Riggers, line crews and maintenance fitters often have to lift, pull or tension a load by hand where there is no power and little room. They need a ratchet lever chain hoist that one person can carry up a ladder, hang from a beam or sling, and work with one arm. The load must stay where it is when the handle is let go. It must come down only as far as the handle is worked. With no load on it, the chain must pull through by hand, so that the hook can be set quickly.

The hoist works outdoors in rain and dust. Its chain is oiled, and neither oil nor water may reach whatever holds the load. Both hooks must turn freely through a full circle and keep a slack sling from falling out.

We expect to sell 3,000 a year. The maker is a general lifting-gear firm with machining, sheet-metal, welding, heat-treatment and assembly shops. Outside suppliers provide castings, forgings, mouldings, springs, plating and standard parts.

| Need | Target or limit |
|---|---|
| Rated load | 680 kg (6.67 kN) |
| Strength | every hoist tested at 125%; no permanent set at 150% |
| Chain's breaking load | at least 5 times the rated load |
| Pull on the handle at rated load | at most 360 N |
| Handle, overall length | at most 600 mm |
| Smallest handle swing that still gains | at most 45° |
| Load settles when the handle is let go | at most 6 mm |
| Hook travel | at least 300 mm |
| Hook to hook, drawn up | at most 360 mm |
| Ring or shackle that each hook admits | 16 mm bar |
| Mass with chain | at most 6.5 kg |
| Endurance | 1,500 lifts of 300 mm at 110% load |

The designer's answer:

**What 680 kg asks of one arm**

The rated load is 6.67 kN. I start with the chain, because it sizes the wheel, and the wheel sizes the pull. A 5 mm grade 80 chain has 39 mm² in its two legs and breaks at about 31 kN, only 4.7 times the load. I take 6.35 mm wire at 19.1 mm pitch: 63 mm² at 800 MPa is 51 kN, or 7.6 times.

The wheel should be as small as the links allow. Three pockets draw in six links a turn, or 114.6 mm, an effective radius of 18.2 mm. The torque averages 6.67 kN × 18.2 mm = 122 N m, and I allow 130 N m with friction. With the hand 400 to 440 mm from the axis, the pull averages 325 to 295 N. The torque peaks when a joint of the chain stands 19.4 mm out: 129 N m, or about 138 with the same share of friction, which takes 345 to 314 N. So the handle can drive the wheel directly, without gears. A four-pocket wheel needs about 173 N m. Even with the full 600 mm of handle it would pull 333 to 360 N, which uses up both limits and makes the head bigger. Three pockets it is, with a handle 521 mm long.

The price is a thin core. The upright links reach in to 8.2 mm from the axis, so the core is 16 mm across. The front bearing's 3.2 kN at 23 mm bends it to about 185 MPa, which case-hardened 16MnCr5 carries easily.

**Holding, and letting go**

Two pawls that hand the load to each other would hold it, but they lower it tooth by tooth, with a drop each time. I choose a screw-and-disc brake. The hub runs on a left-hand thread on the wheel's shaft and squeezes a ratchet between two friction discs. Lifting tightens the thread, and so does the hanging load. Lowering means unscrewing the hub a little; the wheel follows and closes the brake again.

The thread's lead decides how this feels. Tr 24 with five starts and 15 mm lead has a helix angle of 12°. With greased thread friction of 0.13, the thread's arm is 11.25 × tan 19.7° = 4.0 mm. The discs work at a mean radius of 25.5 mm, so the brake holds down to a disc friction of 4.0/25.5 = 0.16. At a friction of 0.3 the clamp force is 122 N m / (4.0 + 7.7 mm) = 10.4 kN, or 4 MPa on the discs. Release then takes about 70 N m. A single start of 3 mm lead would need about 110 N m, and would open the discs by less than 0.1 mm in the 10.5° that the thread stop allows. The five starts give 0.44 mm.

Nothing but the thread may touch both hub and wheel, or the hub would be carried round and the brake would not shut. The end cap's O-ring therefore seals in the handle's eye, not in the hub.

The ratchet has 30 teeth, 12° apart, and the pawl needs 1.2° more to drop in, so after a lift the load settles by 13.2° of the wheel at most. The chain's joints pass the axis 19.4 mm out, farther than the mean of 18.2, so that is up to 2 × 19.4 × sin 6.6° = 4.5 mm. One pawl takes 122 N m at 36 mm, about 3.4 kN. Its end is radial to the ratchet, so the load draws it in, and the free chain lever cannot lift it under load. If a lone return spring broke, the load could fall, so the pawl has two, one behind the other on its shaft. Each is wound up by 20° as it is fitted and gives about 200 N mm, against roughly 30 N mm of drag from the shaft's O-ring, so either is strong enough alone.

A handle jerked down leaves the hub open against the thread stop, and the load then sinks until the wheel has closed that gap. At 25.5° it would sink by up to 2 × 19.4 × sin 12.75° = 8.6 mm, so the stop is set closer. It goes on its square in steps of 15°, turned over for every other one, and the hub can enter the thread on any of five starts, 72° apart. Together they give steps of 3°, so every brake can be set to 8 to 11°. Each 0.1 mm of wear on the discs adds 2.4°. The gap shows outside, as the handle's swing from locked to stopped while the chain is held, and at 15° the instructions call for a reset.

**One line from hook to hook**

With the top hook over the wheel's axis, the chain's 18 mm offset would tip the head by about 7° under load. I set the hook 13 mm towards the load strand, which leaves about 2°.

Side plates with spacers would carry the load but leave the brake open to rain. A cast housing carries and encloses. Iron would add 4.5 g to every cm³. On roughly a quarter of a litre of casting that is 1.1 kg, which breaks the mass limit, so housing and cover are A356 aluminium. The pawl pushes the ratchet the same way as the load pulls, so the large bush carries about 8.9 kN when the hoist holds. On a bearing 45 mm across and 10 mm long that is 20 MPa, acceptable for oil-filled sintered bronze that hardly turns.

Both hooks are 42CrMo4. The bowl's widest section, 26 by 22 mm, sits 30 mm off the load line and sees about 146 MPa before the curvature is counted, and about 210 with it. At 150% load that is 315 MPa, against a yield of at least 650 for 42CrMo4, quenched and tempered. The bottom hook turns on a button between two forged frames, and the top hook on a castle nut.

On the slack side a forged shedder stands in the wheel's groove and peels the chain out through a cross-shaped window. A crosswise last link lands on that window and stops the chain from running out.

**A handle that takes either direction**

A spring-loaded rod in the handle has a chisel tip: one side drives the hub, the other rides over. Half a turn of the control lever reverses it, and midway the tip stands clear for free chain. Twelve slots in the hub stand 30° apart, the load can drop back by up to 13.2° before the pawl catches it, and the rod's 0.2 mm of play in its guide is worth 0.5°. The smallest swing that gains is therefore at most 30 + 13.2 + 0.5 = 43.7°, wherever it starts. A ratchet of 24 teeth would need up to 46.7°, and eight slots up to 58.7°. The rod pushes with about 5.6 kN at 23 mm radius, and 6.0 kN at the peak, so its tip and the hub's slots are induction hardened. The handle's arm sees only about 50 MPa at its weakest section, by the control lever, so aluminium serves there and saves mass. But where the rod's guide opens into the eye, I estimate 306 MPa at the edge at 150% load. 6061-T6 yields at 240 and would take a set, so the handle is forged in 7075-T73, which costs more but yields at about 380 MPa.

**Making 3,000 a year**

Housing and cover are gravity die cast. Sand cores form the chain's way and the hook nut's room, and the seats on the wheel's axis are bored in one setting. Hooks, frames, shedder and handle are drop forged, with draft and a flat parting. Wheel and hub are upset forged and turned. Ratchet, pawl and thread stop share one plate thickness, 7.94 mm, and are laser cut, so each is a flat outline. The two levers are zinc die castings with thin walls. The discs are hot-pressed bakelite compound, and the gasket is die-cut fibre card. Chain, shaft seals, O-rings, small bush, pins, circlip and fasteners are bought to standard sizes.

**Putting it together**

Bushes, seal and dowels are pressed into the housing, and the top hook is screwed into its nut and pinned. The wheel goes in from the brake side and is held by a circlip; the shedder is screwed on. Disc, ratchet and disc follow, then the pawl on its shaft, its two springs and the free chain lever. The hub is spun on until it locks, and the thread stop is set on its square, 8 to 11° from the hub's lug. Where no step of the stop gives that, the hub comes off and goes on by another start. Gasket, cover, the finished handle and the cap close the head. The chain is threaded last, and the frames and end ring are closed on it.

**Check against the brief**

- Rated load: met by calculation for strength, as the sums for 150% show; that the brake holds it is still to be tested.
- 125% test: to be done on every hoist.
- No set at 150%: met by calculation. The tightest spot is where the rod's guide opens into the handle's eye, with 306 MPa at the edge, some 6% more as the pull peaks, against a yield of about 380; a test must show it.
- Chain: met, 7.6 times.
- Pull: not yet shown. It averages 295 to 325 N, but the peak of up to 345 N is only 15 N below the limit of 360, and its friction is a guess. It must be measured at rated load; if it is over, the handle must grow, for which its own limit leaves 79 mm.
- Handle length: met, 521 mm.
- Smallest swing: met, at most 43.7°.
- Settling: met by calculation, 4.5 mm after a lift. If the handle is jerked down, the hub stands at most 11° open as set, and the load sinks by up to 2 × 19.4 × sin 5.5° = 3.7 mm. At 15°, where the brake must be reset, it is 2 × 19.4 × sin 7.5° = 5.1 mm. That leaves at least 4°, or 0.17 mm of wear, between resets; the endurance test must show how many lifts that is.
- Holding, lowering, free chain and resetting: to be tested, with the thread stop at its closest, 8°, and holding also with either pawl spring taken out; the brake needs a disc friction above 0.16.
- Travel: met, about 370 mm. The 28 links measure 535 mm, less 57 over the wheel, about 44 down to the last joint below the window and 62 to the swivel's screw.
- Hook to hook: met, 145 + 62 + 118 = 325 mm.
- Hook opening: met, about 20 mm with the latch folded in. Both hooks turn a full circle, and a sprung latch on each keeps a slack sling in.
- Mass: met, 5.9 kg.
- Endurance: to be tested. A 300 mm lift is about 16 strokes of 60°, so 1,500 lifts are 24,000 strokes. Each stroke also bends the top hook's thread, whose life I estimate at 70,000.
- Brake kept dry: missed. Two shaft seals, two O-rings and the gasket close the chamber, but the way along the brake thread has only greased running fits and the cap's labyrinth. I left it so that the hub stays free to lag, but wet discs can drop the load: the handle's eye needs seals against hub and rod, with so little drag that the hub still lags, which a test with a light load must show. In front of the hub's slots the eye has only 2.5 mm left, too little for a ring's groove, so eye and slots must be laid out afresh.

One more weak spot remains. Whether an empty hook cranks down depends on seal drag, which I can only estimate. It must be tried before release, and if the rod drags the hub back on the return swing, the rod's spring must be made softer.

**What must still change**

The model that follows doesn't have the seals in the handle's eye yet. They hold up its release.

design.py (build123d, millimetres) builds the pieces and their assembly, and ends with product, the parts list, where each made piece names the folder of its shop programs. Its other words: bodies: what moves as one, the first standing still; joins: how the copies of a body hold; joints: a tree, each at 0 in the pose drawn; after: joints that move first; holds_by: the pair that keeps a setting, or hand, or load; stops: copies that meet at the end of a range; followers: pushed along until they touch; springs: their two ends; order: each copy with the way it comes from, and how far; show: about six seconds of the product at work; stands: false if it is held, hung or bolted down; mounted: what a wall, door or bench holds; in_place: wound, tied or threaded where it sits; carries: the load of its use; yearly: how many are made in a year; spec: the ratings, loads, sizes and flows of such a product; turn: leaves its place by turning; lead: screwed in along its way. Part 1 of 2:

FILE: design.py
"""Ratchet lever chain hoist, 680 kg on one fall, with a screw-and-disc load brake."""
from functools import cache
from math import acos, asin, atan2, ceil, copysign, cos, degrees, hypot, radians, sin, sqrt, tan

from build123d import *

# The sheave's axis is Y, the chain hangs in the plane y = 0, and the handle lies behind it.

HANG = 461  # height of the sheave's axis
RATED = 6670  # newtons
LEAN = 20  # of the handle from plumb

# Load chain, 1/4 in grade 80
WIRE, PITCH, LINK_W = 6.35, 19.1, 20.3
LOAD_LINKS, LINKS = 16, 28  # below the sheave's axis on the load side; in all, without the crosswise one
FLAT_SPAN, UPRIGHT_SPAN = PITCH + WIRE, PITCH - WIRE - 0.04  # from joint to joint
POCKETS = 3
STROKE, SEATED = 180 / POCKETS, LOAD_LINKS + 2  # the sheave's turn for one link; the link in its top pocket
PITCH_R = sqrt((FLAT_SPAN**2 + UPRIGHT_SPAN**2 + FLAT_SPAN * UPRIGHT_SPAN) / 3)
HOOK_X = -13

# Stack along the sheave's axis
BOSS_Y, PAD_Y, TOWER_Y, HOOD_Y, ROOM_Y, PARTING_Y, FLOOR_Y, RIM_Y = -32, -30, -24, -18, 14, 26, 34, 60
FLANGE_Y, FLANGE_T, DISC_T, RATCHET_T, GASKET_T = 40, 5, 3, 7.5, 1
PLATE_T = 7.94  # the plate for ratchet, pawl and thread stop
RATCHET_Y = FLANGE_Y + DISC_T
HUB_Y = RATCHET_Y + RATCHET_T + DISC_T
COVER_Y = RIM_Y + GASKET_T
BUSH_Y, COVER_T, COVER_END, ROD_Y, HUB_END, CAP_Y = 15.7, 5, 74.5, 86, 97, 105.2

# Housing and cover
DRAFT, STOCK = 1.5, 1.5  # the brake chamber
DRUM_R, CHAMBER_R, HOOD_R, PAD_R, BOSS_D, COVER_BOSS_R = 46, 40.5, 39.5, 28, 34, 39.4
LOBE, LOBE_R, LOBE_TOP = (-12, 20), 67.5, 65
TOWER_W, TOWER_TOP, HOOK_SEAT, SEAT_D = 51, 80, 78, 25
EARS = [((-47.5, 11.5), 8.5), ((29, 63), 8.5), ((0, -46), 9), ((21.5, -39.5), 7)]
COVER_SCREWS = [at for at, _ in EARS[:3]] + [(45.5, 0)]  # M5
DOWELS, DOWEL_D = [EARS[3][0], (13.5, 55)], 4
SCREW_CLEAR, DOWEL_CLEAR, DOWEL_SLIP = 5.5, 4.1, 4.02
# Blind holes: tapped or reamed diameter, drill, tapped or reamed depth, drilled depth
COVER_TAP, DOWEL_HOLE, PAWL_SEAT = (5, 4.2, 12, 14), (DOWEL_D - 0.03, 3.8, 8, 8.6), (12, 11.7, 6.5, 7.1)
PANEL, PANEL_Z, PANEL_HOLE = (30.5, 17), 55.5, 4
NUT_ROOM, NUT_ROOM_W, NUT_ROOM_Y, CEILING = [(20, 58), (31, 36)], 34, -16, 68.5  # heights and lengths of its core; open to the back
FLAT_ROOM_R, UPRIGHT_ROOM_R, UPRIGHT_ROOM_Y = 24.5, 31, 5  # the chain's cross-shaped way
FLARE, THROAT = 9, -4  # it opens on the load side, and narrows on the slack side into the shedder's window
SHEDDER_SCREWS, SHEDDER_HOLE = [(0, -30.5), (0, -44)], 6.6
SMALL_BUSH, LARGE_BUSH, RATCHET_BUSH = (18, 24, 18), (45, 51, 10), (25, 32, RATCHET_T - 0.3)  # the small one to ISO 2795
BUSH_TIGHT = 0.08  # the turned bushes are so much over size, outside and inside, and close up as they are pressed in
HOUSING_SEAL, COVER_SEAL, COVER_LIP_D, SEAL_DEPTH = (45, 62, 8), (55, 72, 8), 59, 8.3  # DIN 3760
LEAD_IN, FLOOR_D, WHEEL_WAY = (1, 30), 70, 46  # depth and angle at each bore that takes a seal or bush; the faced floor; the sheave's way in

# Sheave and brake
PLAY = 0.05
SHEAVE_START, SHEAVE_END, SHEAVE_R, SHEAVE_Y, CORE_R, GROOVE_W = -38, 92, 21, 13, 8, 7.5
# Each end of a pocket is a vee of two sloping flanks. A flat link's shoulders bear in the middle of them, 2 below the crest;
# the next link swings in over that crest, so a wheel of three pockets can have it no higher
POCKET_W, POCKET_PLAY, POCKET_VEE, POCKET_SLOPE, POCKET_CORNER = 22, 0.5, 45, 45, 5.6
POCKET_FLOOR = sqrt(PITCH_R**2 - FLAT_SPAN**2 / 4) - WIRE / 2 - 0.02
CLIP_Y, CLIP_GROOVE = -33.6, (17, 1.3)  # DIN 471, 18 x 1.2
BRAKE_D, DISC_BORE = 66, 25.5
# Tr 24 x 15 (P3), left hand, greased: its lead of 12 degrees lets the brake go as it grips, and holds down to a disc friction of 0.16
THREAD_D, THREAD_PITCH, THREAD_LEAD, THREAD_DEPTH, THREAD_TIP, THREAD_ANGLE = 24, 3, 15, 1.75, 1.1, 30
RELIEF_D, THREAD_Y, SQUARE_Y, SQUARE = 20, 57.5, 83.5, 14
WEAR_ROOM = (26, 2.5)  # in the hub's face: it passes over the ratchet's seat as the discs wear
CAP_TAP = (8, 6.8, 14, 17)
TEETH, TIP_R, ROOT_R, TOOTH_AT = 30, 38, 34, 18
HUB_D, SEAL_LAND, SEAL_CONE = 50, 69.5, 74  # the seal's lip clears the slots and climbs a cone to its land
SLOTS, SLOT_W, SLOT_R, SLOT_L, SLOT_FLARE, SLOT_EDGE = 12, 6.35, 22.5, 19, 7, 24.5
HUB_BORE, STOP_BORE, STOP_D, STOP_R, LUG_R, STOP_WAY = 34, 28.4, 27.6, 13.7, 3, 270
STOP_AT = 37.5  # 7.5 degrees off a point of the star, so that turning the stop over halves its 30 degree steps; the thread's five starts divide them down to 3
STOP_Y = (SQUARE_Y - 2, SHEAVE_END - 2)  # the hub backs off by 0.4 as the brake opens
HUB_TURN = -LEAN - SLOT_FLARE  # a slot's wall lies flat against the rod's upright side
HUB_THREAD_Y = THREAD_Y - THREAD_PITCH / 2 - THREAD_LEAD * HUB_TURN / 360 + 0.12  # its flanks lie against the sheave's
BRAKE_OPEN = STOP_AT + HUB_TURN  # the hub's turn from locked to the thread stop
# The cap's O-ring seals in the handle's eye: nothing touches both hub and sheave but the thread, so the hub lags and the brake shuts
CAP_D, CAP_T, CAP_HOLE, CAP_RING, CAP_RING_Y, SQUEEZE = 58, 4, 9, (47, 1.5), 101.3, 0.13

# Load pawl and free chain lever
PAWL, PAWL_SHAFT_D, PAWL_BOSS_D, PAWL_BOSS_Y, PAWL_FLOOR = (31, 46.5), 12, 21, 16, 42
PAWL_HUB_R, PAWL_LIFT, PAWL_PLAY, PAWL_PAD_D, PAWL_FACE_D = 10, 9, 0.1, 18, 19.5
PAWL_ARM = [(1.78, -34.52), (7.3, -32.5), (10.3, -17), (9, 0), (-8.7, -4.8), (2.48, -28.1)]  # its end is radial to the ratchet, so that the load draws it in
PAWL_SHAFT_Y, PAWL_RING, PAWL_RING_Y = (5, 66.5), (9, 1.5), 30
LEVER_T, PADDLE, PADDLE_T, PADDLE_H = 10.5, ((-4.5, 7), (-11.5, 19.5)), 4, 20
PIN_D, PAWL_PINS = 3, (PAWL_SHAFT_Y[0] + LEVER_T / 2, RATCHET_Y + RATCHET_T / 2)

# Handle: lengths run down from the sheave's axis, depths from the pawl rod's axis
FORGE_DRAFT = 4
EYE_R, END_R, END_AT, END_HOLE_R = 31, 17.5, 472, 9.5
WIDTHS = [(31, 2), (17, 152), (11.3, 443)]  # half width, place
HANDLE_FRONT, HANDLE_PARTING, HANDLE_BACK, HANDLE_FLOOR, NOTCH_Y = -10.5, 9, 18, 9.5, 7
GUIDE_END, WEB, SHOULDER, CROSS_RIB = 44, (105.5, 115.5), 123, (144.5, 150)
TWIN_END, GROOVE_START, GROOVE_END, RAIL, ARM_WEB = 313, 322, 446, 5.5, 4
ROD_D, ROD_HOLE, PLUG_D, ROD_TIP, ROD_END, CHISEL, ROD_LIFT = 11.112, 11.3, 12, 22, 134, 3.05, 7.2
CHISEL_LAND, CHISEL_SLOPE, SPRING_PIN_AT, LEVER_PIN_AT, ROD_SPRING, ROD_SPRING_L = (-0.4, 0.4), 30, 75.5, 124.5, (1.1, 14.5), 27.3
ANVIL_HOLE = 8  # behind the spring's pin: a hollow anvil backs the rod through it as the pin is pressed in, and a punch drives the pin out
CONTROL_D, CONTROL_AT, BLADE_T, BLADE_L, BLADE_END_R = 16, 120.5, 4, 37, 5
# The lever's pin stands out at both ends. The rod's spring draws it into a vee behind the lever for up and down, and onto the
# sloping shoulders for neutral, where the rod's tip is 1 clear of the hub
CAM_PIN_L, VEE_AT, VEE_END, VEE_W, VEE_SLOPE, VEE_FLOOR, SHOULDER_SLOPE = 28, 121.2, 136, 14, 32, 14.6, 20

# Hooks: outer point, inner point and thickness of each section, from collar to tip
HOOK = [((8.3, 2), (-8.3, 2), 16.5), ((8.3, 8), (-8.2, 10), 16.5), ((12, 12.5), (-6.5, 18), 17), ((23, 19), (-1, 26), 18.5), ((33.5, 28), (7, 31.5), 20),
        ((40, 39), (13.5, 38), 21), ((42.5, 52), (16.5, 47.5), 22), ((39, 67), (14.5, 56), 22), ((30, 80), (10, 62.5), 22), ((17.5, 88), (4.5, 66), 22),
        ((3, 91), (-1, 67), 21), ((-12, 88), (-7, 65.5), 20), ((-24, 79.5), (-12.5, 62), 18.5), ((-32, 66.5), (-16.5, 56), 17), ((-35, 54.5), (-20, 49), 15),
        ((-37, 45.5), (-25, 42), 13), ((-40.5, 40), (-32, 36.5), 10.5), ((-42.5, 36), (-37.5, 33), 7.5), ((-42, 33), (-40, 32), 3)]
COLLAR_D, COLLAR_H, END_PLAY = 22, 4.5, 0.4
SHANK_D, SHANK_PITCH, SHANK_L, SHANK_THREAD, SHANK_HOLE = 16, 1.5, 29, 19.5, 16.5  # one slot of the nut sets the end play by 0.25
NECK_D, NECK_L, BUTTON_D, BUTTON_T = 16, 12.5, 25, 10
WASHER_T, NUT_AF, NUT_H, NUT_CROWN = 3, 24, 7, (22, 6, 4.5)  # ISO 7089 and DIN 979
LATCH_AT, LUG_T, RIVET_D, RIVET_HOLE, RIVET_GRIP = (-18.5, 14), 4.5, 3, 3.2, 16
LATCH_T, LATCH_W, LATCH_L, LATCH_EAR, LATCH_SIDE, LATCH_HEEL, LATCH_SHUT, LATCH_OPEN = 0.91, 15.5, 31.5, 6, 4.5, 3, 4.5, 56

# Swivel frames, about the screw through the first link
FRAME = [(0, 11.5), (13.5, 11.5), (22.5, -11), (22.5, -41), (16.5, -50.5), (0, -50.5)]
FRAME_BOSS_R, FRAME_BOSS_Y, FRAME_HOLE, FRAME_SINK, FRAME_SEAT = 13.5, 23, 7.4, 16, 13
SWIVEL_PIN, SWIVEL_THREAD, SWIVEL_RELIEF = (7.3, 24), (6, 35), (4.6, 2)  # diameters and lengths; the link bears on the plain shank
SWIVEL_HEAD, SWIVEL_SOCKET = (11.5, 6), (5, 3.5)
NECK_HOLE, BUTTON_ROOM = NECK_D + 0.6, (BUTTON_D + 1, BUTTON_T + 1)
LEDGE, LINK_POCKETS = -38.5, [(11.5, 0, 3.5), (6, 13.5, 9)]  # radius, centre and depth for the first and second link

# Shedder: a plate that bears on a seat in the housing, with a nose in the sheave's groove and a lug for its screws.
# The slack strand runs through its cross-shaped window; the crosswise link lands on both ends of that window and stops the chain.
SHEDDER_Z, SHEDDER_Y, SHEDDER_DRAFT, SHEDDER_TAP = (-24, -34), -20, 5, (6, 5, 10, 12)
SHEDDER = [(-6, -21.5), (15, -21.5), (32.5, -10), (32.5, 14.2), (-6, 14.2)]
SHEDDER_SEAT = [(-15, SHEDDER_Y), (17, SHEDDER_Y), (33.3, -11), (33.3, 14.8), (-15, 14.8)]
SHEDDER_LUG, SHEDDER_LUG_Z = [(-8.5, -23), (8.5, -23), (8.5, -9.5), (-8.5, -9.5)], -50
NOSE_W, NOSE_T, NOSE_Z = 10, 5.5, -9.2
WINDOW_X, WINDOW, WINDOW_EDGE = 17, (21.6, 7.8), 0.5
WAY_X, WAY_W, SWING = -4, 9, 8  # the load strand leans in by up to so much as the handle is pulled

# Bent wires: diameter, centre of the first bend, heading into it, the side it bends to, and the moves of the bender
RING_WIRE, RING_R, RING_LEG, RING_EYE, RING_KNEE, RING_DROP = 5, 18, 6.3, 6.4, 6, 7.3
KNEE = degrees(acos((RING_LEG + RING_KNEE) / (RING_R + RING_KNEE)))
END_RING = (RING_WIRE, (-RING_LEG, 0, 0), Vector(0, 0, 1).rotate(Axis.X, 25), Vector(0, 1, 0).rotate(Axis.X, 25),
            [("FEED", 9), ("BEND", 205, RING_EYE), ("FEED", 20), ("TURN", 90), ("BEND", KNEE, RING_KNEE), ("TURN", 180), *[("BEND", 90 + KNEE, RING_R)] * 2,
             ("TURN", 180), ("BEND", KNEE, RING_KNEE), ("TURN", -90), ("FEED", 20), ("BEND", 205, RING_EYE), ("FEED", 9)])
# Two springs, one behind the other on the pawl's shaft; the second hooks on to the pawl's back higher up, clear of the first one's leg
PAWL_SPRING = (1.5, (0, 54.8, 0), Vector(0, 0, 1).rotate(Axis.Y, -26.8), Vector(-1, 0, 0).rotate(Axis.Y, -26.8),
               [("FEED", 20), ("BEND", 543.2, 7.3, 1.6), ("FEED", 27), ("TURN", 90), ("BEND", 90, 3), ("FEED", 4)])
SECOND_PAWL_SPRING = (1.5, (0, 58.3, 0), Vector(0, 0, 1).rotate(Axis.Y, -27), Vector(-1, 0, 0).rotate(Axis.Y, -27),
                      [("FEED", 20), ("BEND", 553, 7.3, 1.6), ("FEED", 21.15), ("TURN", 90), ("BEND", 90, 3), ("FEED", 7.4)])
# The latch spring's bridge straddles the hook above its lug, and its free legs lie in the corners of the latch's channel
LATCH_SPRING = (0.9, (0, -6.3, 0), Vector(0, 0, -1).rotate(Axis.Y, -1), Vector(1, 0, 0).rotate(Axis.Y, -1),
                [("FEED", 21), ("BEND", 1220, 4.1, -1), ("FEED", 14.5), ("TURN", -90), ("BEND", 90, 1.8), ("FEED", 2.2), ("BEND", 90, 1.8), ("TURN", 90),
                 ("FEED", 14.5), ("BEND", 1220, 4.1, 1), ("FEED", 21)])

# Circlip, DIN 471 18 x 1.2
EXTERNAL_CIRCLIP_T = 1.2  # ring thickness
EXTERNAL_CIRCLIP_LUG = 3.9  # height of the lugs, across the ring
EXTERNAL_CIRCLIP_B = 2.4  # ring's width opposite the gap
EXTERNAL_CIRCLIP_HOLE = 2  # plier holes
EXTERNAL_CIRCLIP_WIDE = 4  # width of a lug, along the ring
EXTERNAL_CIRCLIP_GROOVE = 17  # groove diameter
EXTERNAL_CIRCLIP_GAP = 3.6  # gap between the lugs, fitted

CUT = Mode.SUBTRACT


def across(y):
    """The sketch plane at depth y, seen from the front: a positive extrusion comes forward."""
    return Plane.XZ.offset(-y)


def polar(r, angle):
    return r * cos(radians(angle)), r * sin(radians(angle))


def bore(d, y0, y1, *places, mode=CUT):
    """Holes along Y in the piece being built, or with Mode.ADD a round bar."""
    with Locations(*[Location((x, (y0 + y1) / 2, z), (90, 0, 0)) for x, z in places or [(0, 0)]]):
        Cylinder(d / 2, abs(y1 - y0), mode=mode)


def blind(sizes, y, way, *places):
    for d, depth in (sizes[0::2], sizes[1::2]):
        bore(d, y, y + way * depth, *places)


def lead_in(d, y, way, at=(0, 0)):
    depth, angle = LEAD_IN
    with Locations(Location((at[0], y + way * depth / 2, at[1]), (-90 * way, 0, 0))):
        Cone(d / 2 + depth * tan(radians(angle)), d / 2, depth, mode=CUT)


def cross_hole(d, y, x=0, z=0):
    with Locations(Location((x, y, z), (0, 90, 0))):
        Cylinder(d / 2, 30, mode=CUT)


def turned(profile, axis=Axis.Y):
    """The solid that a list of (radius, place) sweeps about Y or Z."""
    with BuildPart() as solid:
        with BuildSketch(Plane.XY if axis == Axis.Y else Plane.XZ):
            with BuildLine():
                Polyline(*profile, close=True)
            make_face()
        revolve(axis=axis)
    return solid.part


def shape(points, radius=0):
    """A polygon as a face that looks up, with rounded corners."""
    with BuildSketch() as flat:
        with BuildLine():
            Polyline(*points, close=True)
        make_face()
        if radius:
            fillet(flat.vertices(), radius)
    face = flat.face()
    return face if face.normal_at().Z > 0 else -face


def mirrored(half):
    """A symmetric outline of the handle from its right half, as (half width, place)."""
    return [(x, -s) for x, s in half] + [(-x, -s) for x, s in half[::-1] if x]


def disc(d, at=(0, 0)):
    with BuildSketch() as flat:
        with Locations(at):
            Circle(d / 2)
    return flat.sketch


def ring(d, outer, y0, y1):
    return turned([(d / 2, y0), (outer / 2, y0), (outer / 2, y1), (d / 2, y1)])


def arch(r, drop=60):
    with BuildSketch() as flat:
        Circle(r)
        Rectangle(2 * r, drop, align=(Align.CENTER, Align.MAX))
    return flat.sketch


def mouth(r, z, way, length=25, flares=(FLARE, FLARE)):
    """A round end at height z that opens upward or downward, its left and right walls flared."""
    left, right = ([(side * r * cos(a), z - way * r * sin(a)), (side * (r / cos(a) + length * tan(a)), z + way * length)] for side, a in zip((-1, 1), map(radians, flares)))
    with BuildSketch() as flat:
        with BuildLine():
            Polyline(*left, *right[::-1])
            ThreePointArc(right[0], (0, z - way * r), left[0])
        make_face()
    return flat.sketch


def drafted(outline, y0, y1, angle=DRAFT, edge=0):
    """A boss or pocket that narrows from y0 to y1, its far edge rounded."""
    with BuildPart() as solid:
        with BuildSketch(across(y0)):
            add(outline)
        extrude(amount=y0 - y1)
        draft(solid.faces().filter_by(Plane.XZ, reverse=True), across(y0), angle if y1 < y0 else -angle)
        if edge:
            fillet(solid.edges().group_by(Axis.Y)[0 if y1 < y0 else -1], edge)
    return solid.part


def drum_outline(inset=0):
    with BuildSketch() as flat:
        with Locations(LOBE):
            Circle(LOBE_R - inset)
        add(shape([(4 + inset, -30), (70, -30), (70, 106), EARS[1][0], (24, LOBE_TOP - inset), (6 + inset, LOBE_TOP - inset)]), mode=Mode.INTERSECT)
        Circle(DRUM_R - inset)
        for at, r in EARS:
            with Locations(at):
                Circle(r - inset)
        corners = [v for v in flat.vertices() if not (v.X > 25 and v.Y > -30)]
        fillet(corners, 4)
    return flat.sketch


def pawl_room(inset=0):
    with BuildSketch() as flat:
        add(shape([(10, 30), (22, 59), (39.5, 57), (49.5, 26), (48.5, 8), (30, 8)], 7))
        if inset:
            offset(amount=-inset)
    return flat.sketch


@cache
def housing_cores():
    """The chain's way and the room for the top hook's nut."""
    with BuildPart() as way:
        for r, y in ((FLAT_ROOM_R, ROOM_Y), (UPRIGHT_ROOM_R, UPRIGHT_ROOM_Y)):
            with BuildPart() as layer:
                with BuildSketch(Plane.XZ):
                    add(mouth(r, 0, -1, 70, (FLARE, THROAT)))
                extrude(amount=y, both=True)
                fillet(layer.edges().filter_by(Plane.XZ), 1.6)
    with BuildPart() as room:
        for height, length in NUT_ROOM:
            with BuildSketch(across(NUT_ROOM_Y)):
                with Locations((HOOK_X, CEILING - height / 2)):
                    RectangleRounded(NUT_ROOM_W, height, 1.5)
            extrude(amount=-length)
    return way.part, room.part

@cache
def housing_casting():
    with BuildSketch() as tower:
        with Locations((HOOK_X, TOWER_TOP)):
            RectangleRounded(TOWER_W, 2 * TOWER_TOP, 9, align=(Align.CENTER, Align.MAX))
    with BuildSketch() as hood:
        add(arch(HOOD_R))
        add(shape([(-10, -70), (50, -70), (50, 50), (-10, 50)]), mode=Mode.INTERSECT)
        fillet(hood.vertices().sort_by(Axis.Y)[-1], 6)
    with BuildSketch() as skirt:
        add(drum_outline())
        add(shape([(-42, -10), (42, -10), (42, 90), (-42, 90)]))
    with BuildPart() as casting:
        add(drafted(tower.sketch, PARTING_Y, TOWER_Y, edge=5))
        add(drafted(hood.sketch, PARTING_Y, HOOD_Y, edge=3))
        add(drafted(arch(PAD_R), HOOD_Y + 1, PAD_Y, edge=2))
        add(drafted(skirt.sketch, PARTING_Y, PAD_Y - 1), mode=Mode.INTERSECT)
        add(drafted(drum_outline(), PARTING_Y, RIM_Y + STOCK))
        add(drafted(disc(BOSS_D), PAD_Y, BOSS_Y - STOCK))
        add(drafted(disc(PAWL_BOSS_D, PAWL), PARTING_Y, PAWL_BOSS_Y - STOCK))
        add(drafted(disc(2 * CHAMBER_R), RIM_Y + STOCK, FLOOR_Y + STOCK, edge=2), mode=CUT)
        add(drafted(pawl_room(), RIM_Y + STOCK, PAWL_FLOOR - 0.5, edge=1.5), mode=CUT)
        add(drafted(disc(PAWL_PAD_D, PAWL), PAWL_FLOOR - 1, PAWL_FLOOR + STOCK, 10))
        add(drafted(disc(WHEEL_WAY - STOCK), FLOOR_Y + STOCK, ROOM_Y - 1), mode=CUT)
        add(drafted(disc(SMALL_BUSH[1] - 2 * STOCK), BOSS_Y - STOCK, 1 - ROOM_Y), mode=CUT)
        with BuildSketch(across(TOWER_Y)):  # the sunk panel
            with Locations((HOOK_X, PANEL_Z)):
                RectangleRounded(*PANEL, 3)
        extrude(amount=-2.5, taper=45, mode=CUT)
        add(housing_cores(), mode=CUT)
        corners = [(-PAD_R, TOWER_Y, -20), (PAD_R, HOOD_Y, -20), (PAWL[0] + PAWL_BOSS_D / 2, PARTING_Y, PAWL[1]), (HOOK_X + TOWER_W / 2, 0, HOOD_R)]
        fillet([min(casting.edges(), key=lambda e: e.distance_to(at)) for at in corners], 1.6)
    return casting.part


def shedder_seat():
    return shape(SHEDDER_SEAT, 5.8)

def make_housing():
    with BuildPart() as housing:
        add(housing_casting())
        bore(160, RIM_Y, RIM_Y + 5)
        bore(BOSS_D + 2, BOSS_Y, BOSS_Y - 5)
        bore(PAWL_BOSS_D + 2, PAWL_BOSS_Y, PAWL_BOSS_Y - 5, PAWL)
        bore(SMALL_BUSH[1], BOSS_Y, 0)
        for d, y in ((WHEEL_WAY, ROOM_Y - 1), (LARGE_BUSH[1], BUSH_Y), (HOUSING_SEAL[1], FLOOR_Y - SEAL_DEPTH), (FLOOR_D, FLOOR_Y)):
            bore(d, y, RIM_Y)
        bore(PAWL_FACE_D, PAWL_FLOOR, RIM_Y, PAWL)
        bore(PAWL_SHAFT_D, PAWL_BOSS_Y, PAWL_FLOOR, PAWL)
        lead_in(SMALL_BUSH[1], BOSS_Y, 1)
        lead_in(LARGE_BUSH[1], FLOOR_Y - SEAL_DEPTH, -1)
        lead_in(HOUSING_SEAL[1], FLOOR_Y, -1)
        lead_in(PAWL_SHAFT_D, PAWL_FLOOR, -1, PAWL)
        with BuildSketch(Plane.XY.offset(SHEDDER_Z[0])):
            add(shedder_seat())
        extrude(amount=-40, mode=CUT)
        bore(SHEDDER_HOLE, PAD_Y, 0, *SHEDDER_SCREWS)
        bore(PANEL_HOLE, TOWER_Y, 0, (HOOK_X, PANEL_Z))
        blind(DOWEL_HOLE, RIM_Y, -1, *DOWELS)
        blind(COVER_TAP, RIM_Y, -1, *COVER_SCREWS)
        with Locations((HOOK_X, 0, HOOK_SEAT)):
            Cylinder(SEAT_D / 2, 5, align=(Align.CENTER, Align.CENTER, Align.MIN), mode=CUT)
            Hole(SHANK_HOLE / 2, HOOK_SEAT - CEILING)
    return housing.part


def cover_casting():
    face = COVER_Y + COVER_T
    with BuildPart() as casting:
        add(drafted(drum_outline(0.8), COVER_Y - STOCK, face, 2, edge=1))
        add(drafted(disc(2 * COVER_BOSS_R), face, COVER_END, 10))
        add(drafted(disc(PAWL_BOSS_D, PAWL), face, face + COVER_T, 10))
        fillet([w.edge() for w in casting.faces().filter_by(Plane.XZ).sort_by(Axis.Y)[1].inner_wires()], 1.5)
        add(drafted(disc(COVER_LIP_D), COVER_END, COVER_Y - STOCK, 2), mode=CUT)
    return casting.part


def make_cover():
    with BuildPart() as cover:
        add(cover_casting())
        bore(160, COVER_Y, COVER_Y - 5)
        bore(COVER_SEAL[1], COVER_Y, COVER_Y + SEAL_DEPTH)
        lead_in(COVER_SEAL[1], COVER_Y, 1)
        blind(PAWL_SEAT, COVER_Y, 1, PAWL)
        bore(SCREW_CLEAR, COVER_Y, COVER_END, *COVER_SCREWS)
        bore(DOWEL_SLIP, COVER_Y, COVER_END, *DOWELS)
    return cover.part


def make_gasket():
    with BuildPart() as gasket:
        with BuildSketch(across(COVER_Y)):
            add(drum_outline(0.8))
            Circle(CHAMBER_R - 1, mode=CUT)
            add(pawl_room(1), mode=CUT)
        extrude(amount=GASKET_T)
        bore(SCREW_CLEAR, RIM_Y, COVER_Y, *COVER_SCREWS)
        bore(DOWEL_CLEAR, RIM_Y, COVER_Y, *DOWELS)
    return gasket.part


def sheave_profile(stock=0):
    """Radius and place from the front end to the square's end; stock is left for grinding."""
    small, large, seat = ((bush[0] - PLAY) / 2 + stock for bush in (SMALL_BUSH, LARGE_BUSH, RATCHET_BUSH))
    shoulder, corner = 0.2 - ROOM_Y, SQUARE / sqrt(2)
    return [(small - 0.5, SHEAVE_START), (small, SHEAVE_START + 0.5), (small, shoulder), (11.5, shoulder), (11.5, -SHEAVE_Y), (SHEAVE_R, -SHEAVE_Y),
            (SHEAVE_R, SHEAVE_Y - 1), (large, BUSH_Y - 0.5), (large, FLANGE_Y - FLANGE_T), (BRAKE_D / 2, FLANGE_Y - FLANGE_T), (BRAKE_D / 2, FLANGE_Y + stock),
            (seat, FLANGE_Y + stock), (seat, HUB_Y - 0.5), (THREAD_D / 2, HUB_Y - 0.5), (THREAD_D / 2, SQUARE_Y - 2), (corner, SQUARE_Y), (corner, SHEAVE_END)]


def thread_grooves(crest, inside, y, length):
    """The brake thread's grooves, cut outward or inward from the crest's diameter; one of them starts on +X at y."""
    way = 1 if inside else -1
    root, mouth = crest / 2 + way * THREAD_DEPTH, crest / 2 - way * 0.2
    flare = THREAD_TIP / 2 + abs(root - mouth) * tan(radians(THREAD_ANGLE / 2))
    with BuildPart() as one_turn:
        with BuildSketch(Plane.XZ):
            add(shape([(root, -THREAD_TIP / 2), (root, THREAD_TIP / 2), (mouth, flare), (mouth, -flare)]))
        sweep(path=Edge.make_helix(THREAD_LEAD, THREAD_LEAD, root, lefthand=True), is_frenet=True)
    return [Location((0, y + i * THREAD_PITCH, 0), (-90, 0, 0)) * one_turn.part for i in range(-THREAD_LEAD // THREAD_PITCH - 1, ceil(length / THREAD_PITCH) + 1)]


def pocket_corners():
    """The floor of a pocket, across and along the chain."""
    a = radians(POCKET_VEE)
    slope = atan2(tan(radians(POCKET_SLOPE)), cos(a))
    nose = (FLAT_SPAN + WIRE - LINK_W) / 2 + (LINK_W - WIRE + WIRE * tan(slope / 2)) / 2 / cos(a) + POCKET_PLAY
    side = nose - POCKET_W / 2 * tan(a)
    return [(0, nose), (POCKET_W / 2, side), (POCKET_W / 2, -side), (0, -nose), (-POCKET_W / 2, -side), (-POCKET_W / 2, side)]


def make_load_sheave():
    profile = sheave_profile()
    with BuildPart() as screw_end:
        add(turned([(0, THREAD_Y), (THREAD_D / 2, THREAD_Y), *profile[-3:], (0, SHEAVE_END)]))
        for groove in thread_grooves(THREAD_D, False, THREAD_Y, SQUARE_Y - THREAD_Y):
            add(groove, mode=CUT)
    with BuildPart() as pocket:
        with BuildSketch(Plane.YZ.offset(POCKET_FLOOR)) as floor:
            add(shape(pocket_corners(), POCKET_CORNER))
        for angle in (POCKET_SLOPE - 90, 0, 90 - POCKET_SLOPE):
            extrude(floor.sketch, SHEAVE_R, Vector(1, 0, 0).rotate(Axis.Y, angle))
    with BuildPart() as sheave:
        add(turned([(0, SHEAVE_START), *profile[:-4], (RELIEF_D / 2, HUB_Y - 0.5), (RELIEF_D / 2, THREAD_Y), (0, THREAD_Y)]))
        for d, y0, y1 in ((CLIP_GROOVE[0], CLIP_Y - CLIP_GROOVE[1], CLIP_Y), (2 * CORE_R, -GROOVE_W / 2, GROOVE_W / 2)):
            add(ring(d, 2 * SHEAVE_R + 1, y0, y1), mode=CUT)
        with Locations(*[Rot(0, i * 360 / POCKETS, 0) for i in range(POCKETS)]):
            add(pocket.part, mode=CUT)
        add(screw_end.part)
        with BuildSketch(across(SHEAVE_END)):
            Circle(THREAD_D / 2)
            Rectangle(SQUARE, SQUARE, mode=CUT)
        extrude(amount=SHEAVE_END - SQUARE_Y, mode=CUT)
        blind(CAP_TAP, SHEAVE_END, -1)
    return sheave.part


def shedder_forging():
    parting = Plane.XY.offset(SHEDDER_Z[0] + 1)
    with BuildPart() as forging:
        for outline, radius, z, angle in ((SHEDDER, 5.5, SHEDDER_Z[1], SHEDDER_DRAFT), (SHEDDER_LUG, 4, SHEDDER_LUG_Z, SHEDDER_DRAFT)):
            with BuildSketch(parting):
                add(shape(outline, radius))
            extrude(amount=z - parting.origin.Z, taper=angle)
        with BuildSketch(parting):
            RectangleRounded(NOSE_W, NOSE_W + 1, 2.2)
        extrude(amount=NOSE_Z - parting.origin.Z, taper=7)
    return forging.part


def shedder_window():
    with BuildSketch() as cross:
        for angle in (0, 90):
            SlotOverall(*WINDOW, angle)
        fillet(cross.vertices().sort_by_distance((0, 0, 0))[:4], 1.5)
    return Pos(WINDOW_X, 0) * cross.face()


def make_shedder():
    with BuildPart() as shedder:
        add(shedder_forging())
        with BuildSketch(Plane.XY.offset(SHEDDER_Z[0])):  # the face that bears in the housing, and the nose's flanks
            Rectangle(80, 60)
            Rectangle(NOSE_W, NOSE_T, mode=CUT)
        extrude(amount=20, mode=CUT)
        split(bisect_by=across(SHEDDER_Y), keep=Keep.BOTTOM)
        with BuildSketch():
            add(shedder_window())
        extrude(amount=SHEDDER_Z[1], mode=CUT)
        chamfer([e for f in shedder.faces().filter_by(Plane.XY) for w in f.inner_wires() if w.center().X > NOSE_W for e in w.edges()], WINDOW_EDGE)
        with Locations(Location((WAY_X, 0, 0), (0, -SWING, 0))):  # the way for the load strand's upright links
            Box(20, WAY_W, 100, align=(Align.MAX, Align.CENTER, Align.CENTER), mode=CUT)
        blind(SHEDDER_TAP, SHEDDER_Y, 1, *SHEDDER_SCREWS)
    return shedder.part


def bush(d, outer, length):
    return tube(d + BUSH_TIGHT, outer + BUSH_TIGHT, length, 0.5)


def make_large_bush():
    return bush(*LARGE_BUSH)


def make_ratchet_bush():
    return bush(*RATCHET_BUSH)


def make_brake_disc():
    return ring(DISC_BORE, BRAKE_D, 0, DISC_T)


def ratchet_outline():
    with BuildSketch() as teeth:
        add(shape([polar(r, TOOTH_AT + i * 360 / TEETH + a) for i in range(TEETH) for r, a in ((TIP_R, -1.5), (TIP_R, 0), (ROOT_R, 0))]))
        fillet(teeth.vertices().sort_by_distance((0, 0, 0))[:TEETH], 0.5)
    return teeth.sketch


def make_ratchet():
    with BuildPart() as ratchet:
        with BuildSketch(across(RATCHET_Y)):
            add(ratchet_outline())
            Circle(RATCHET_BUSH[1] / 2, mode=CUT)
        extrude(amount=-RATCHET_T)
    return ratchet.part


def hub_profiles(stock=0):
    """Outside and inside, from the handle's end; stock is left for grinding."""
    (r, land), flange, (floor, step) = (d / 2 - PLAY + stock for d in (HUB_D, COVER_SEAL[0])), HUB_Y + FLANGE_T, STOP_Y
    return ([(r - 0.7, HUB_END), (r, HUB_END - 1.5), (r, SEAL_CONE), (land, SEAL_LAND), (land, flange), (BRAKE_D / 2, flange), (BRAKE_D / 2, HUB_Y)],
            [(HUB_BORE / 2 + 0.5, HUB_END), (HUB_BORE / 2, HUB_END - 1), (HUB_BORE / 2, step), (STOP_BORE / 2, step), (STOP_BORE / 2, floor)])


def slot_wall():
    """One wall of a slot that lies along +X: it flares from the round bottom, and its outer edge is broken."""
    x, y = polar(SLOT_W / 2, 90 + SLOT_FLARE)
    edge = y + (SLOT_EDGE - SLOT_R - x) * tan(radians(SLOT_FLARE))
    return [(SLOT_R + x, y), (SLOT_EDGE - 0.4, edge), (SLOT_EDGE + 1.6, edge + 2)]


def make_brake_hub():
    (outer, inner), (floor, step), core, wall = hub_profiles(), STOP_Y, THREAD_D - THREAD_PITCH, slot_wall()
    with BuildPart() as hub:
        add(turned([*outer, (core / 2, HUB_Y), (core / 2, floor), *inner[::-1]]))
        bore(WEAR_ROOM[0], HUB_Y, HUB_Y + WEAR_ROOM[1])
        for groove in thread_grooves(core, True, HUB_THREAD_Y, floor - HUB_THREAD_Y):
            add(groove, mode=CUT)
        with BuildSketch(across(step)):  # the thread stop's way, which leaves a lug standing
            SlotArc(Edge.make_circle(STOP_R, start_angle=0, end_angle=STOP_WAY), SLOT_W)
        extrude(amount=step - floor, mode=CUT)
        with BuildPart(mode=CUT) as slots:
            with BuildSketch(across(HUB_END)):
                with PolarLocations(0, SLOTS, -90):
                    add(disc(SLOT_W, (SLOT_R, 0)) + shape([*wall, *((x, -y) for x, y in wall[::-1])]))
            extrude(amount=SLOT_L)
    return hub.part


def make_thread_stop():
    with BuildPart() as stop:
        with BuildSketch(across(SQUARE_Y)):
            Circle(STOP_D / 2)
            with Locations(polar(STOP_R, STOP_AT)):
                Circle(LUG_R)
            for angle in (0, 30, 60):
                Rectangle(SQUARE + 0.2, SQUARE + 0.2, angle, mode=CUT)
        extrude(amount=-PLATE_T)
    return stop.part


def cap_profile():
    """Two spigots, a labyrinth in the hub and the O-ring's seat in the handle's eye, and the flange."""
    r, seat, step, top = HUB_BORE / 2 - 0.2, HUB_D / 2 - 0.15, HUB_END + 2, CAP_Y + CAP_T
    return [(r - 0.5, SHEAVE_END), (r, SHEAVE_END + 0.5), (r, step), (seat - 0.3, step), (seat, step + 0.3), (seat, CAP_Y), (CAP_D / 2, CAP_Y), (CAP_D / 2, top - 1), (CAP_D / 2 - 1, top)]


def ring_groove(d, cord, y):
    """Floor diameter and both walls of the groove for an O-ring in a bore d, squeezed lightly so that it turns easily."""
    return d - 2 * cord * (1 - SQUEEZE), y - cord * 2 / 3, y + cord * 2 / 3


def make_retainer_cap():
    with BuildPart() as cap:
        add(turned([(CAP_HOLE / 2, SHEAVE_END), *cap_profile(), (CAP_HOLE / 2, CAP_Y + CAP_T)]))
        d, y0, y1 = ring_groove(HUB_D, CAP_RING[1], CAP_RING_Y)
        add(ring(d, HUB_D, y0, y1), mode=CUT)
    return cap.part


def make_load_pawl():
    with BuildPart() as pawl:
        with BuildSketch(across(RATCHET_Y)):
            add(shape(PAWL_ARM))
            Circle(PAWL_HUB_R)
            Circle(PAWL_SHAFT_D / 2, mode=CUT)
        extrude(amount=-RATCHET_T)
        cross_hole(PIN_D, RATCHET_Y + RATCHET_T / 2)
    return pawl.part


def make_pawl_shaft():
    with BuildPart() as shaft:
        bore(PAWL_SHAFT_D - PAWL_PLAY, *PAWL_SHAFT_Y, mode=Mode.ADD)
        chamfer(shaft.edges().filter_by(GeomType.CIRCLE), 0.5)
        d, y0, y1 = ring_groove(PAWL_SHAFT_D, PAWL_RING[1], PAWL_RING_Y)
        add(ring(d, PAWL_SHAFT_D, y0, y1), mode=CUT)
        for y in PAWL_PINS:
            cross_hole(PIN_D, y)
    return shaft.part


def lever_casting():
    back, (root, tip) = PAWL_SHAFT_Y[0] + LEVER_T, PADDLE
    with BuildSketch() as paddle:
        SlotArc(Edge.make_line(root, tip), PADDLE_T)
    with BuildPart() as lever:
        add(drafted(disc(PAWL_BOSS_D), back, back - LEVER_T, 1))
        add(drafted(shape([(tip[0] - 1.8, tip[1]), (-10, -1), root, tip]), back, back - 3, 1))
        add(drafted(paddle.sketch, back, back - PADDLE_H, 1, edge=1))
        add(drafted(disc(PAWL_SHAFT_D - 0.6), back - LEVER_T, back, 1.8), mode=CUT)
    return lever.part


def make_free_chain_lever():
    with BuildPart() as lever:
        add(lever_casting())
        bore(PAWL_SHAFT_D, PAWL_SHAFT_Y[0], PAWL_BOSS_Y)
        cross_hole(PIN_D, PAWL_PINS[0])
    return lever.part


def half_width(s):
    (w0, s0), (w1, s1) = WIDTHS[:2] if s < WIDTHS[1][1] else WIDTHS[1:]
    return w0 + (w1 - w0) * (s - s0) / (s1 - s0)


def inside(s):
    """The inner edge of the handle's rail at s."""
    return half_width(s) - RAIL, s


def tangent(r, centre, x, s):
    """Where a line from (x, s) touches a round of the handle's centre line."""
    a = atan2(s - centre, x) - copysign(acos(r / hypot(x, s - centre)), s - centre)
    return r * cos(a), centre + r * sin(a)

@cache
def handle_forging():
    with BuildSketch() as outline:
        add(shape(mirrored([tangent(EYE_R, 0, *WIDTHS[1]), *WIDTHS[1:], tangent(END_R, END_AT, *WIDTHS[2])])))
        Circle(EYE_R)
        with Locations((0, -END_AT)):
            Circle(END_R)
        fillet(outline.vertices().filter_by_position(Axis.Y, -WIDTHS[2][1] - 1, 1 - WIDTHS[1][1]), 60)
    with BuildSketch() as head:
        add(outline.sketch)
        add(shape(mirrored([(40, -40), (40, SHOULDER + 6)])), mode=Mode.INTERSECT)
    with BuildSketch() as grooves:
        for side in (1, -1):
            add(shape([(side * x, -s) for x, s in ((RAIL / 2, CROSS_RIB[1]), inside(CROSS_RIB[1]), inside(TWIN_END), (RAIL / 2, TWIN_END))], 2.6))
        add(shape(mirrored([(6, GROOVE_START), (4, GROOVE_END + 8)]), 3.5))
    with BuildSketch() as eye:
        add(shape(mirrored([(3.5, GROOVE_END), tangent(END_HOLE_R, END_AT, 3.5, GROOVE_END)])))
        with Locations((0, -END_AT)):
            Circle(END_HOLE_R)
    spring_bay = shape(mirrored([(8.5, GUIDE_END), (8.5, 32), inside(22), inside(WEB[0] + 4), (9, WEB[0] + 4), (7, WEB[0])]), 2)
    lever_bay = shape(mirrored([(10, WEB[1]), (10, VEE_END)]), 1.8)
    vee = shape(mirrored([(0, VEE_AT), (VEE_W, VEE_AT + VEE_W * tan(radians(VEE_SLOPE))), (VEE_W - 1, VEE_END)]), 3)
    with BuildPart() as swing:  # the room in which the lever swings, below the sloping shoulders
        add(drafted(shape(mirrored([inside(WEB[1]), inside(CROSS_RIB[0])]), 1.8), HANDLE_FRONT, HANDLE_FLOOR, FORGE_DRAFT))
        add(drafted(shape(mirrored([(30, WEB[1]), (30, CROSS_RIB[0])])), HANDLE_FRONT, NOTCH_Y, FORGE_DRAFT))
        split(bisect_by=Plane(Location((0, HANDLE_FRONT, -SHOULDER), (-SHOULDER_SLOPE, 0, 0))), keep=Keep.BOTTOM)
    front = 2 * HANDLE_PARTING - HANDLE_BACK
    with BuildPart() as forging:
        add(drafted(outline.sketch, HANDLE_PARTING, HANDLE_BACK, FORGE_DRAFT, edge=2))
        add(drafted(outline.sketch, HANDLE_PARTING, front, FORGE_DRAFT, edge=2))
        add(drafted(head.sketch, HANDLE_PARTING, HANDLE_FRONT, FORGE_DRAFT))
        for bay in (spring_bay, lever_bay):
            add(drafted(bay, HANDLE_FRONT, HANDLE_FLOOR, FORGE_DRAFT), mode=CUT)
        add(swing.part, mode=CUT)
        add(drafted(vee, 0, VEE_FLOOR, FORGE_DRAFT), mode=CUT)
        add(drafted(shape(mirrored([(8, CROSS_RIB[0] - 3), (8, CROSS_RIB[1] + 0.5)])), front, front + 1.5, FORGE_DRAFT), mode=CUT)
        for y, way, eye_y in ((front, 1, HANDLE_FRONT), (HANDLE_BACK, -1, HANDLE_BACK)):
            for groove in grooves.faces():
                add(drafted(groove, y, HANDLE_PARTING - way * ARM_WEB / 2, FORGE_DRAFT, edge=2), mode=CUT)
            add(drafted(eye.sketch, y, HANDLE_PARTING, FORGE_DRAFT), mode=CUT)
            add(drafted(disc(HUB_D - 2), eye_y, HANDLE_PARTING, FORGE_DRAFT), mode=CUT)
    return forging.part


def make_handle():
    with BuildPart() as handle:
        add(handle_forging())
        bore(HUB_D, HANDLE_FRONT, HANDLE_BACK)
        lead_in(HUB_D, HANDLE_BACK, -1)
        bore(ANVIL_HOLE, HANDLE_FLOOR, HANDLE_BACK, (0, -SPRING_PIN_AT))
        lead_in(ANVIL_HOLE, HANDLE_BACK, -1, (0, -SPRING_PIN_AT))
        Cylinder(ROD_HOLE / 2, WEB[1] + 3, align=(Align.CENTER, Align.CENTER, Align.MAX), mode=CUT)
        Cylinder(PLUG_D / 2, EYE_R + 1, align=(Align.CENTER, Align.CENTER, Align.MIN), mode=CUT)
    return handle.part

def make_pawl_rod():
    r, tip, back, (flat, slope) = ROD_D / 2, -ROD_TIP, -ROD_TIP - CHISEL, CHISEL_LAND
    with BuildPart() as rod:
        with BuildSketch(Plane.XY.offset(-ROD_END)):
            Circle(r)
        extrude(amount=ROD_END - ROD_TIP)
        with BuildSketch(Plane.XZ):  # the chisel: one side drives, the other rides over
            add(shape([(-r, back), (flat, back), (flat, tip), (-r, tip)]))
            add(shape([(slope, tip), (slope + r, tip - r * tan(radians(CHISEL_SLOPE))), (slope + r, tip)]))
        extrude(amount=r, both=True, mode=CUT)
        bore(PIN_D, -r, r, (0, -SPRING_PIN_AT), (0, -LEVER_PIN_AT))
    return rod.part


def control_casting():
    with BuildSketch() as blade:
        Circle(CONTROL_D / 2)
        with Locations((BLADE_L - BLADE_END_R, 0)):
            Circle(BLADE_END_R)
        lean = degrees(acos((CONTROL_D / 2 - BLADE_END_R) / (BLADE_L - BLADE_END_R)))
        (x0, y0), (x1, y1) = polar(CONTROL_D / 2, lean), polar(BLADE_END_R, lean)
        add(shape([(x0, -y0), (x1 + BLADE_L - BLADE_END_R, -y1), (x1 + BLADE_L - BLADE_END_R, y1), (x0, y0)]))
    with BuildPart() as lever:
        with BuildSketch(Plane.XY.offset(-ROD_END)):
            add(blade.sketch)
        extrude(amount=BLADE_T)
        fillet(lever.edges().filter_by(Plane.XY), 1.2)
        r, top = CONTROL_D / 2, -CONTROL_AT
        add(turned([(0, 2 - ROD_END), (r - 0.1, 2 - ROD_END), (r - 0.3, top - 1), (r - 1.3, top), (0, top)], Axis.Z))
        add(turned([(0, -ROD_END), (ROD_D / 2 - 0.6, -ROD_END), (ROD_D / 2 - 0.7, BLADE_T / 2 - ROD_END), (ROD_D / 2 - 0.3, top), (0, top)], Axis.Z), mode=CUT)
    return lever.part


def make_control_lever():
    with BuildPart() as lever:
        add(control_casting())
        Hole(ROD_HOLE / 2, ROD_END)
        bore(PIN_D, -CONTROL_D, CONTROL_D, (0, -LEVER_PIN_AT))
    return lever.part


def hook_section(outer, inner, thickness):
    """An egg, thickest toward the bowl; both halves lean in from the parting."""
    a, b = Vector(inner[0], 0, inner[1]), Vector(outer[0], 0, outer[1])
    egg = min(0.12, ((b - a).length / 17 - 1) * 0.3) if (b - a).length > 17 else 0
    halves = []
    for side in (Vector(0, 1, 0), Vector(0, -1, 0)):
        points = [a + (b - a) * (1 - cos(radians(t))) / 2 + side * thickness / 2 * sin(radians(t)) * (1 + egg * cos(radians(t))) for t in range(0, 181, 30)]
        lean = (b - a).normalized() * 0.15
        halves.append(Edge.make_spline(points, [side + lean, lean - side]))
    return Wire(halves)


@cache
def hook_body():
    x, z = LATCH_AT
    with BuildSketch() as lug:
        add(shape([(x - 2.5, z - 3.5), (-8, COLLAR_H - 1.5), (0, COLLAR_H), (0, 23), (x - 1.2, z + 4.1)]))
        with Locations(LATCH_AT):
            Circle(4.35)
    with BuildPart() as hook:
        add(Solid.make_loft([hook_section(*row) for row in HOOK]))
        for side in (1, -1):
            add(drafted(lug.sketch, 0, side * LUG_T / 2, 6))
        add(turned([(0, 0), (COLLAR_D / 2, 0), (COLLAR_D / 2, COLLAR_H - 0.5), (7, COLLAR_H + 1), (0, COLLAR_H + 1)], Axis.Z))
    return hook.part


def shank_profile(top):
    """Radius and depth below the collar, from the shank's end."""
    if top:
        return [(SHANK_D / 2 - 1.5, -SHANK_L), (SHANK_D / 2, 1.5 - SHANK_L), (SHANK_D / 2, 0)]
    end = -NECK_L - BUTTON_T
    return [(BUTTON_D / 2 - 1, end), (BUTTON_D / 2, end + 1), (BUTTON_D / 2, -NECK_L), (NECK_D / 2, -NECK_L), (NECK_D / 2, 0)]


def hook(top):
    profile = shank_profile(top)
    with BuildPart() as solid:
        add(hook_body())
        add(turned([(0, profile[0][1]), *profile, (0, 0)], Axis.Z))
        bore(RIVET_D, -LUG_T, LUG_T, LATCH_AT)
        if top:
            bore(PIN_D, -SHANK_D, SHANK_D, (0, PANEL_Z - HOOK_SEAT - END_PLAY))
    return solid.part


def make_top_hook():
    return hook(True)


def make_bottom_hook():
    return hook(False)


def make_latch():
    back, flat = -LATCH_EAR, 2 * LATCH_T - LATCH_EAR
    with BuildPart() as latch:
        with BuildSketch(Plane.XY.offset(-LATCH_EAR)):
            with Locations((back + 10, 0)):
                RectangleRounded(20, LATCH_W, 2 * LATCH_T)
                RectangleRounded(20 - 2 * LATCH_T, LATCH_W - 2 * LATCH_T, LATCH_T, mode=CUT)
        extrude(amount=LATCH_EAR + LATCH_L)
        with BuildSketch(Plane.XZ):
            add(latch_side())
            add(shape([(back, -LATCH_HEEL), (flat, -LATCH_HEEL), (flat, LATCH_L), (back, LATCH_L)]))
        extrude(amount=LATCH_W, both=True, mode=Mode.INTERSECT)
        bore(RIVET_HOLE, -LATCH_W, LATCH_W)
    return latch.part


def latch_side():
    flat, edge = 2 * LATCH_T - LATCH_EAR, LATCH_SIDE - LATCH_EAR
    with BuildSketch() as side:
        Circle(LATCH_EAR)
        add(shape([(flat, 0), (edge, 0), (edge, LATCH_L), (flat, LATCH_L)]))
        fillet(side.vertices().filter_by(lambda v: abs(v.X - edge) < 0.01), 1.5)
        add(shape([(flat, -LATCH_L), (LATCH_L, -LATCH_L), (LATCH_L, LATCH_L), (flat, LATCH_L)]), mode=Mode.INTERSECT)
    return side.sketch


def frame_forging():
    with BuildPart() as forging:
        add(turned(FRAME, Axis.Z))
        split(bisect_by=Plane.XZ)
        draft(forging.faces().filter_by(Plane.XY), Plane.XZ, FORGE_DRAFT)
        add(drafted(disc(2 * FRAME_BOSS_R), 0, -FRAME_BOSS_Y, FORGE_DRAFT, edge=1))
    return forging.part


def make_swivel_frame():
    with BuildPart() as frame:
        add(frame_forging())
        with Locations((0, 0, LEDGE)):
            Cylinder(NECK_HOLE / 2, NECK_L, align=(Align.CENTER, Align.CENTER, Align.MAX), mode=CUT)
            Cylinder(BUTTON_ROOM[0] / 2, BUTTON_ROOM[1], align=(Align.CENTER, Align.CENTER, Align.MIN), mode=CUT)
        for r, z, depth in LINK_POCKETS:
            with BuildSketch(Plane.XZ):
                add(mouth(r, z, 1))
            extrude(amount=depth, mode=CUT)
        bore(FRAME_HOLE, -FRAME_BOSS_Y, 0)
        bore(FRAME_SINK, -FRAME_BOSS_Y, -FRAME_SEAT)
    return frame.part


def swivel_screw_profile():
    """Radius and place from the tip to the top of the head, which bears at 0."""
    (pin, shoulder), (d, length), (head, height) = SWIVEL_PIN, SWIVEL_THREAD, SWIVEL_HEAD
    return [(d / 2 - 0.7, -length), (d / 2, 0.7 - length), (d / 2, -shoulder), (pin / 2 - 0.3, -shoulder), (pin / 2, 0.3 - shoulder), (pin / 2, 0), (head / 2, 0),
            (head / 2, height - 0.5), (head / 2 - 0.5, height)]


def make_swivel_screw():
    (key, depth), (d, width), top = SWIVEL_SOCKET, SWIVEL_RELIEF, SWIVEL_HEAD[1]
    with BuildPart() as pin:
        add(turned([(0, -SWIVEL_THREAD[1]), *swivel_screw_profile(), (0, top)], Axis.Z))
        with Locations((0, 0, -SWIVEL_PIN[1] - width)):
            add(tube(d, SWIVEL_PIN[0], width), mode=CUT)
        with BuildSketch(Plane.XY.offset(top)):
            RegularPolygon(key / 2 + 0.05, 6, major_radius=False)
        extrude(amount=-depth, mode=CUT)
        with Locations((0, 0, top)):
            Hole(key / 2, depth + 0.5)
    return pin.part


def wire_path(centre, ahead, side, moves):
    at, edges = Vector(centre) - side * moves[1][2] - ahead * moves[0][1], []
    for word, size, *more in moves:
        if word == "FEED":
            edges.append(Edge.make_line(at, at := at + ahead * size))
        elif word == "TURN":
            side = side.rotate(Axis((0, 0, 0), ahead), size)
        else:
            r, pitch = (*more, 0)[:2]
            axis, count = Axis((0, 0, 0), ahead.cross(side)), round(size / 120) if pitch else 1
            points = [at + (side - side.rotate(axis, a)) * r + axis.direction * pitch * a / 360 for a in (size * i / count / 2 for i in range(2 * count + 1))]
            edges += [Edge.make_three_point_arc(*points[i:i + 3]) for i in range(0, 2 * count, 2)]
            at, ahead, side = points[-1], ahead.rotate(axis, size), side.rotate(axis, size)
    return Wire(edges)


def bent_wire(d, *route):
    path = wire_path(*route)
    with BuildPart() as wire:
        with BuildSketch(Plane(path @ 0, z_dir=path % 0)):
            Circle(d / 2)
        sweep(path=path)
    return wire.part


def make_end_ring():
    return bent_wire(*END_RING)


def make_pawl_spring():
    return bent_wire(*PAWL_SPRING)


def make_second_pawl_spring():
    return bent_wire(*SECOND_PAWL_SPRING)


def make_latch_spring():
    return bent_wire(*LATCH_SPRING)


def make_rod_spring():
    wire, d = ROD_SPRING
    return turned([(d / 2 - wire, 0), (d / 2, 0), (d / 2, ROD_SPRING_L), (d / 2 - wire, ROD_SPRING_L)], Axis.Z)


# Bought parts, along Z
def make_chain_link():
    with BuildPart() as link:
        with BuildSketch(Plane.XZ, mode=Mode.PRIVATE) as middle:
            SlotOverall(PITCH + WIRE, LINK_W - WIRE, 90)
        path = middle.sketch.wire()
        with BuildSketch(Plane(path @ 0, z_dir=path % 0)):
            Circle(WIRE / 2)
        sweep(path=path)
    return link.part


def tube(d, outer, length, edge=0):
    with BuildPart() as solid:
        Cylinder(outer / 2, length, align=(Align.CENTER, Align.CENTER, Align.MIN))
        if edge:
            chamfer(solid.edges().filter_by(GeomType.CIRCLE), edge)
        if d:
            Hole(d / 2, length)
    return solid.part


def seal(d, outer, w):
    r, h = d / 2, (outer - d) / 2
    section = [(0.93, 0), (1, 0.1), (1, 1), (0.75, 1), (0.75, 0.3), (0.3, 0.3), (0.3, 0.95), (0.2, 0.95), (-0.02, 0.7), (0.18, 0.3), (0.2, 0)]
    return turned([(r + a * h, b * w) for a, b in section], Axis.Z)


def o_ring(d, cord):
    return Torus((d + cord) / 2, cord / 2)
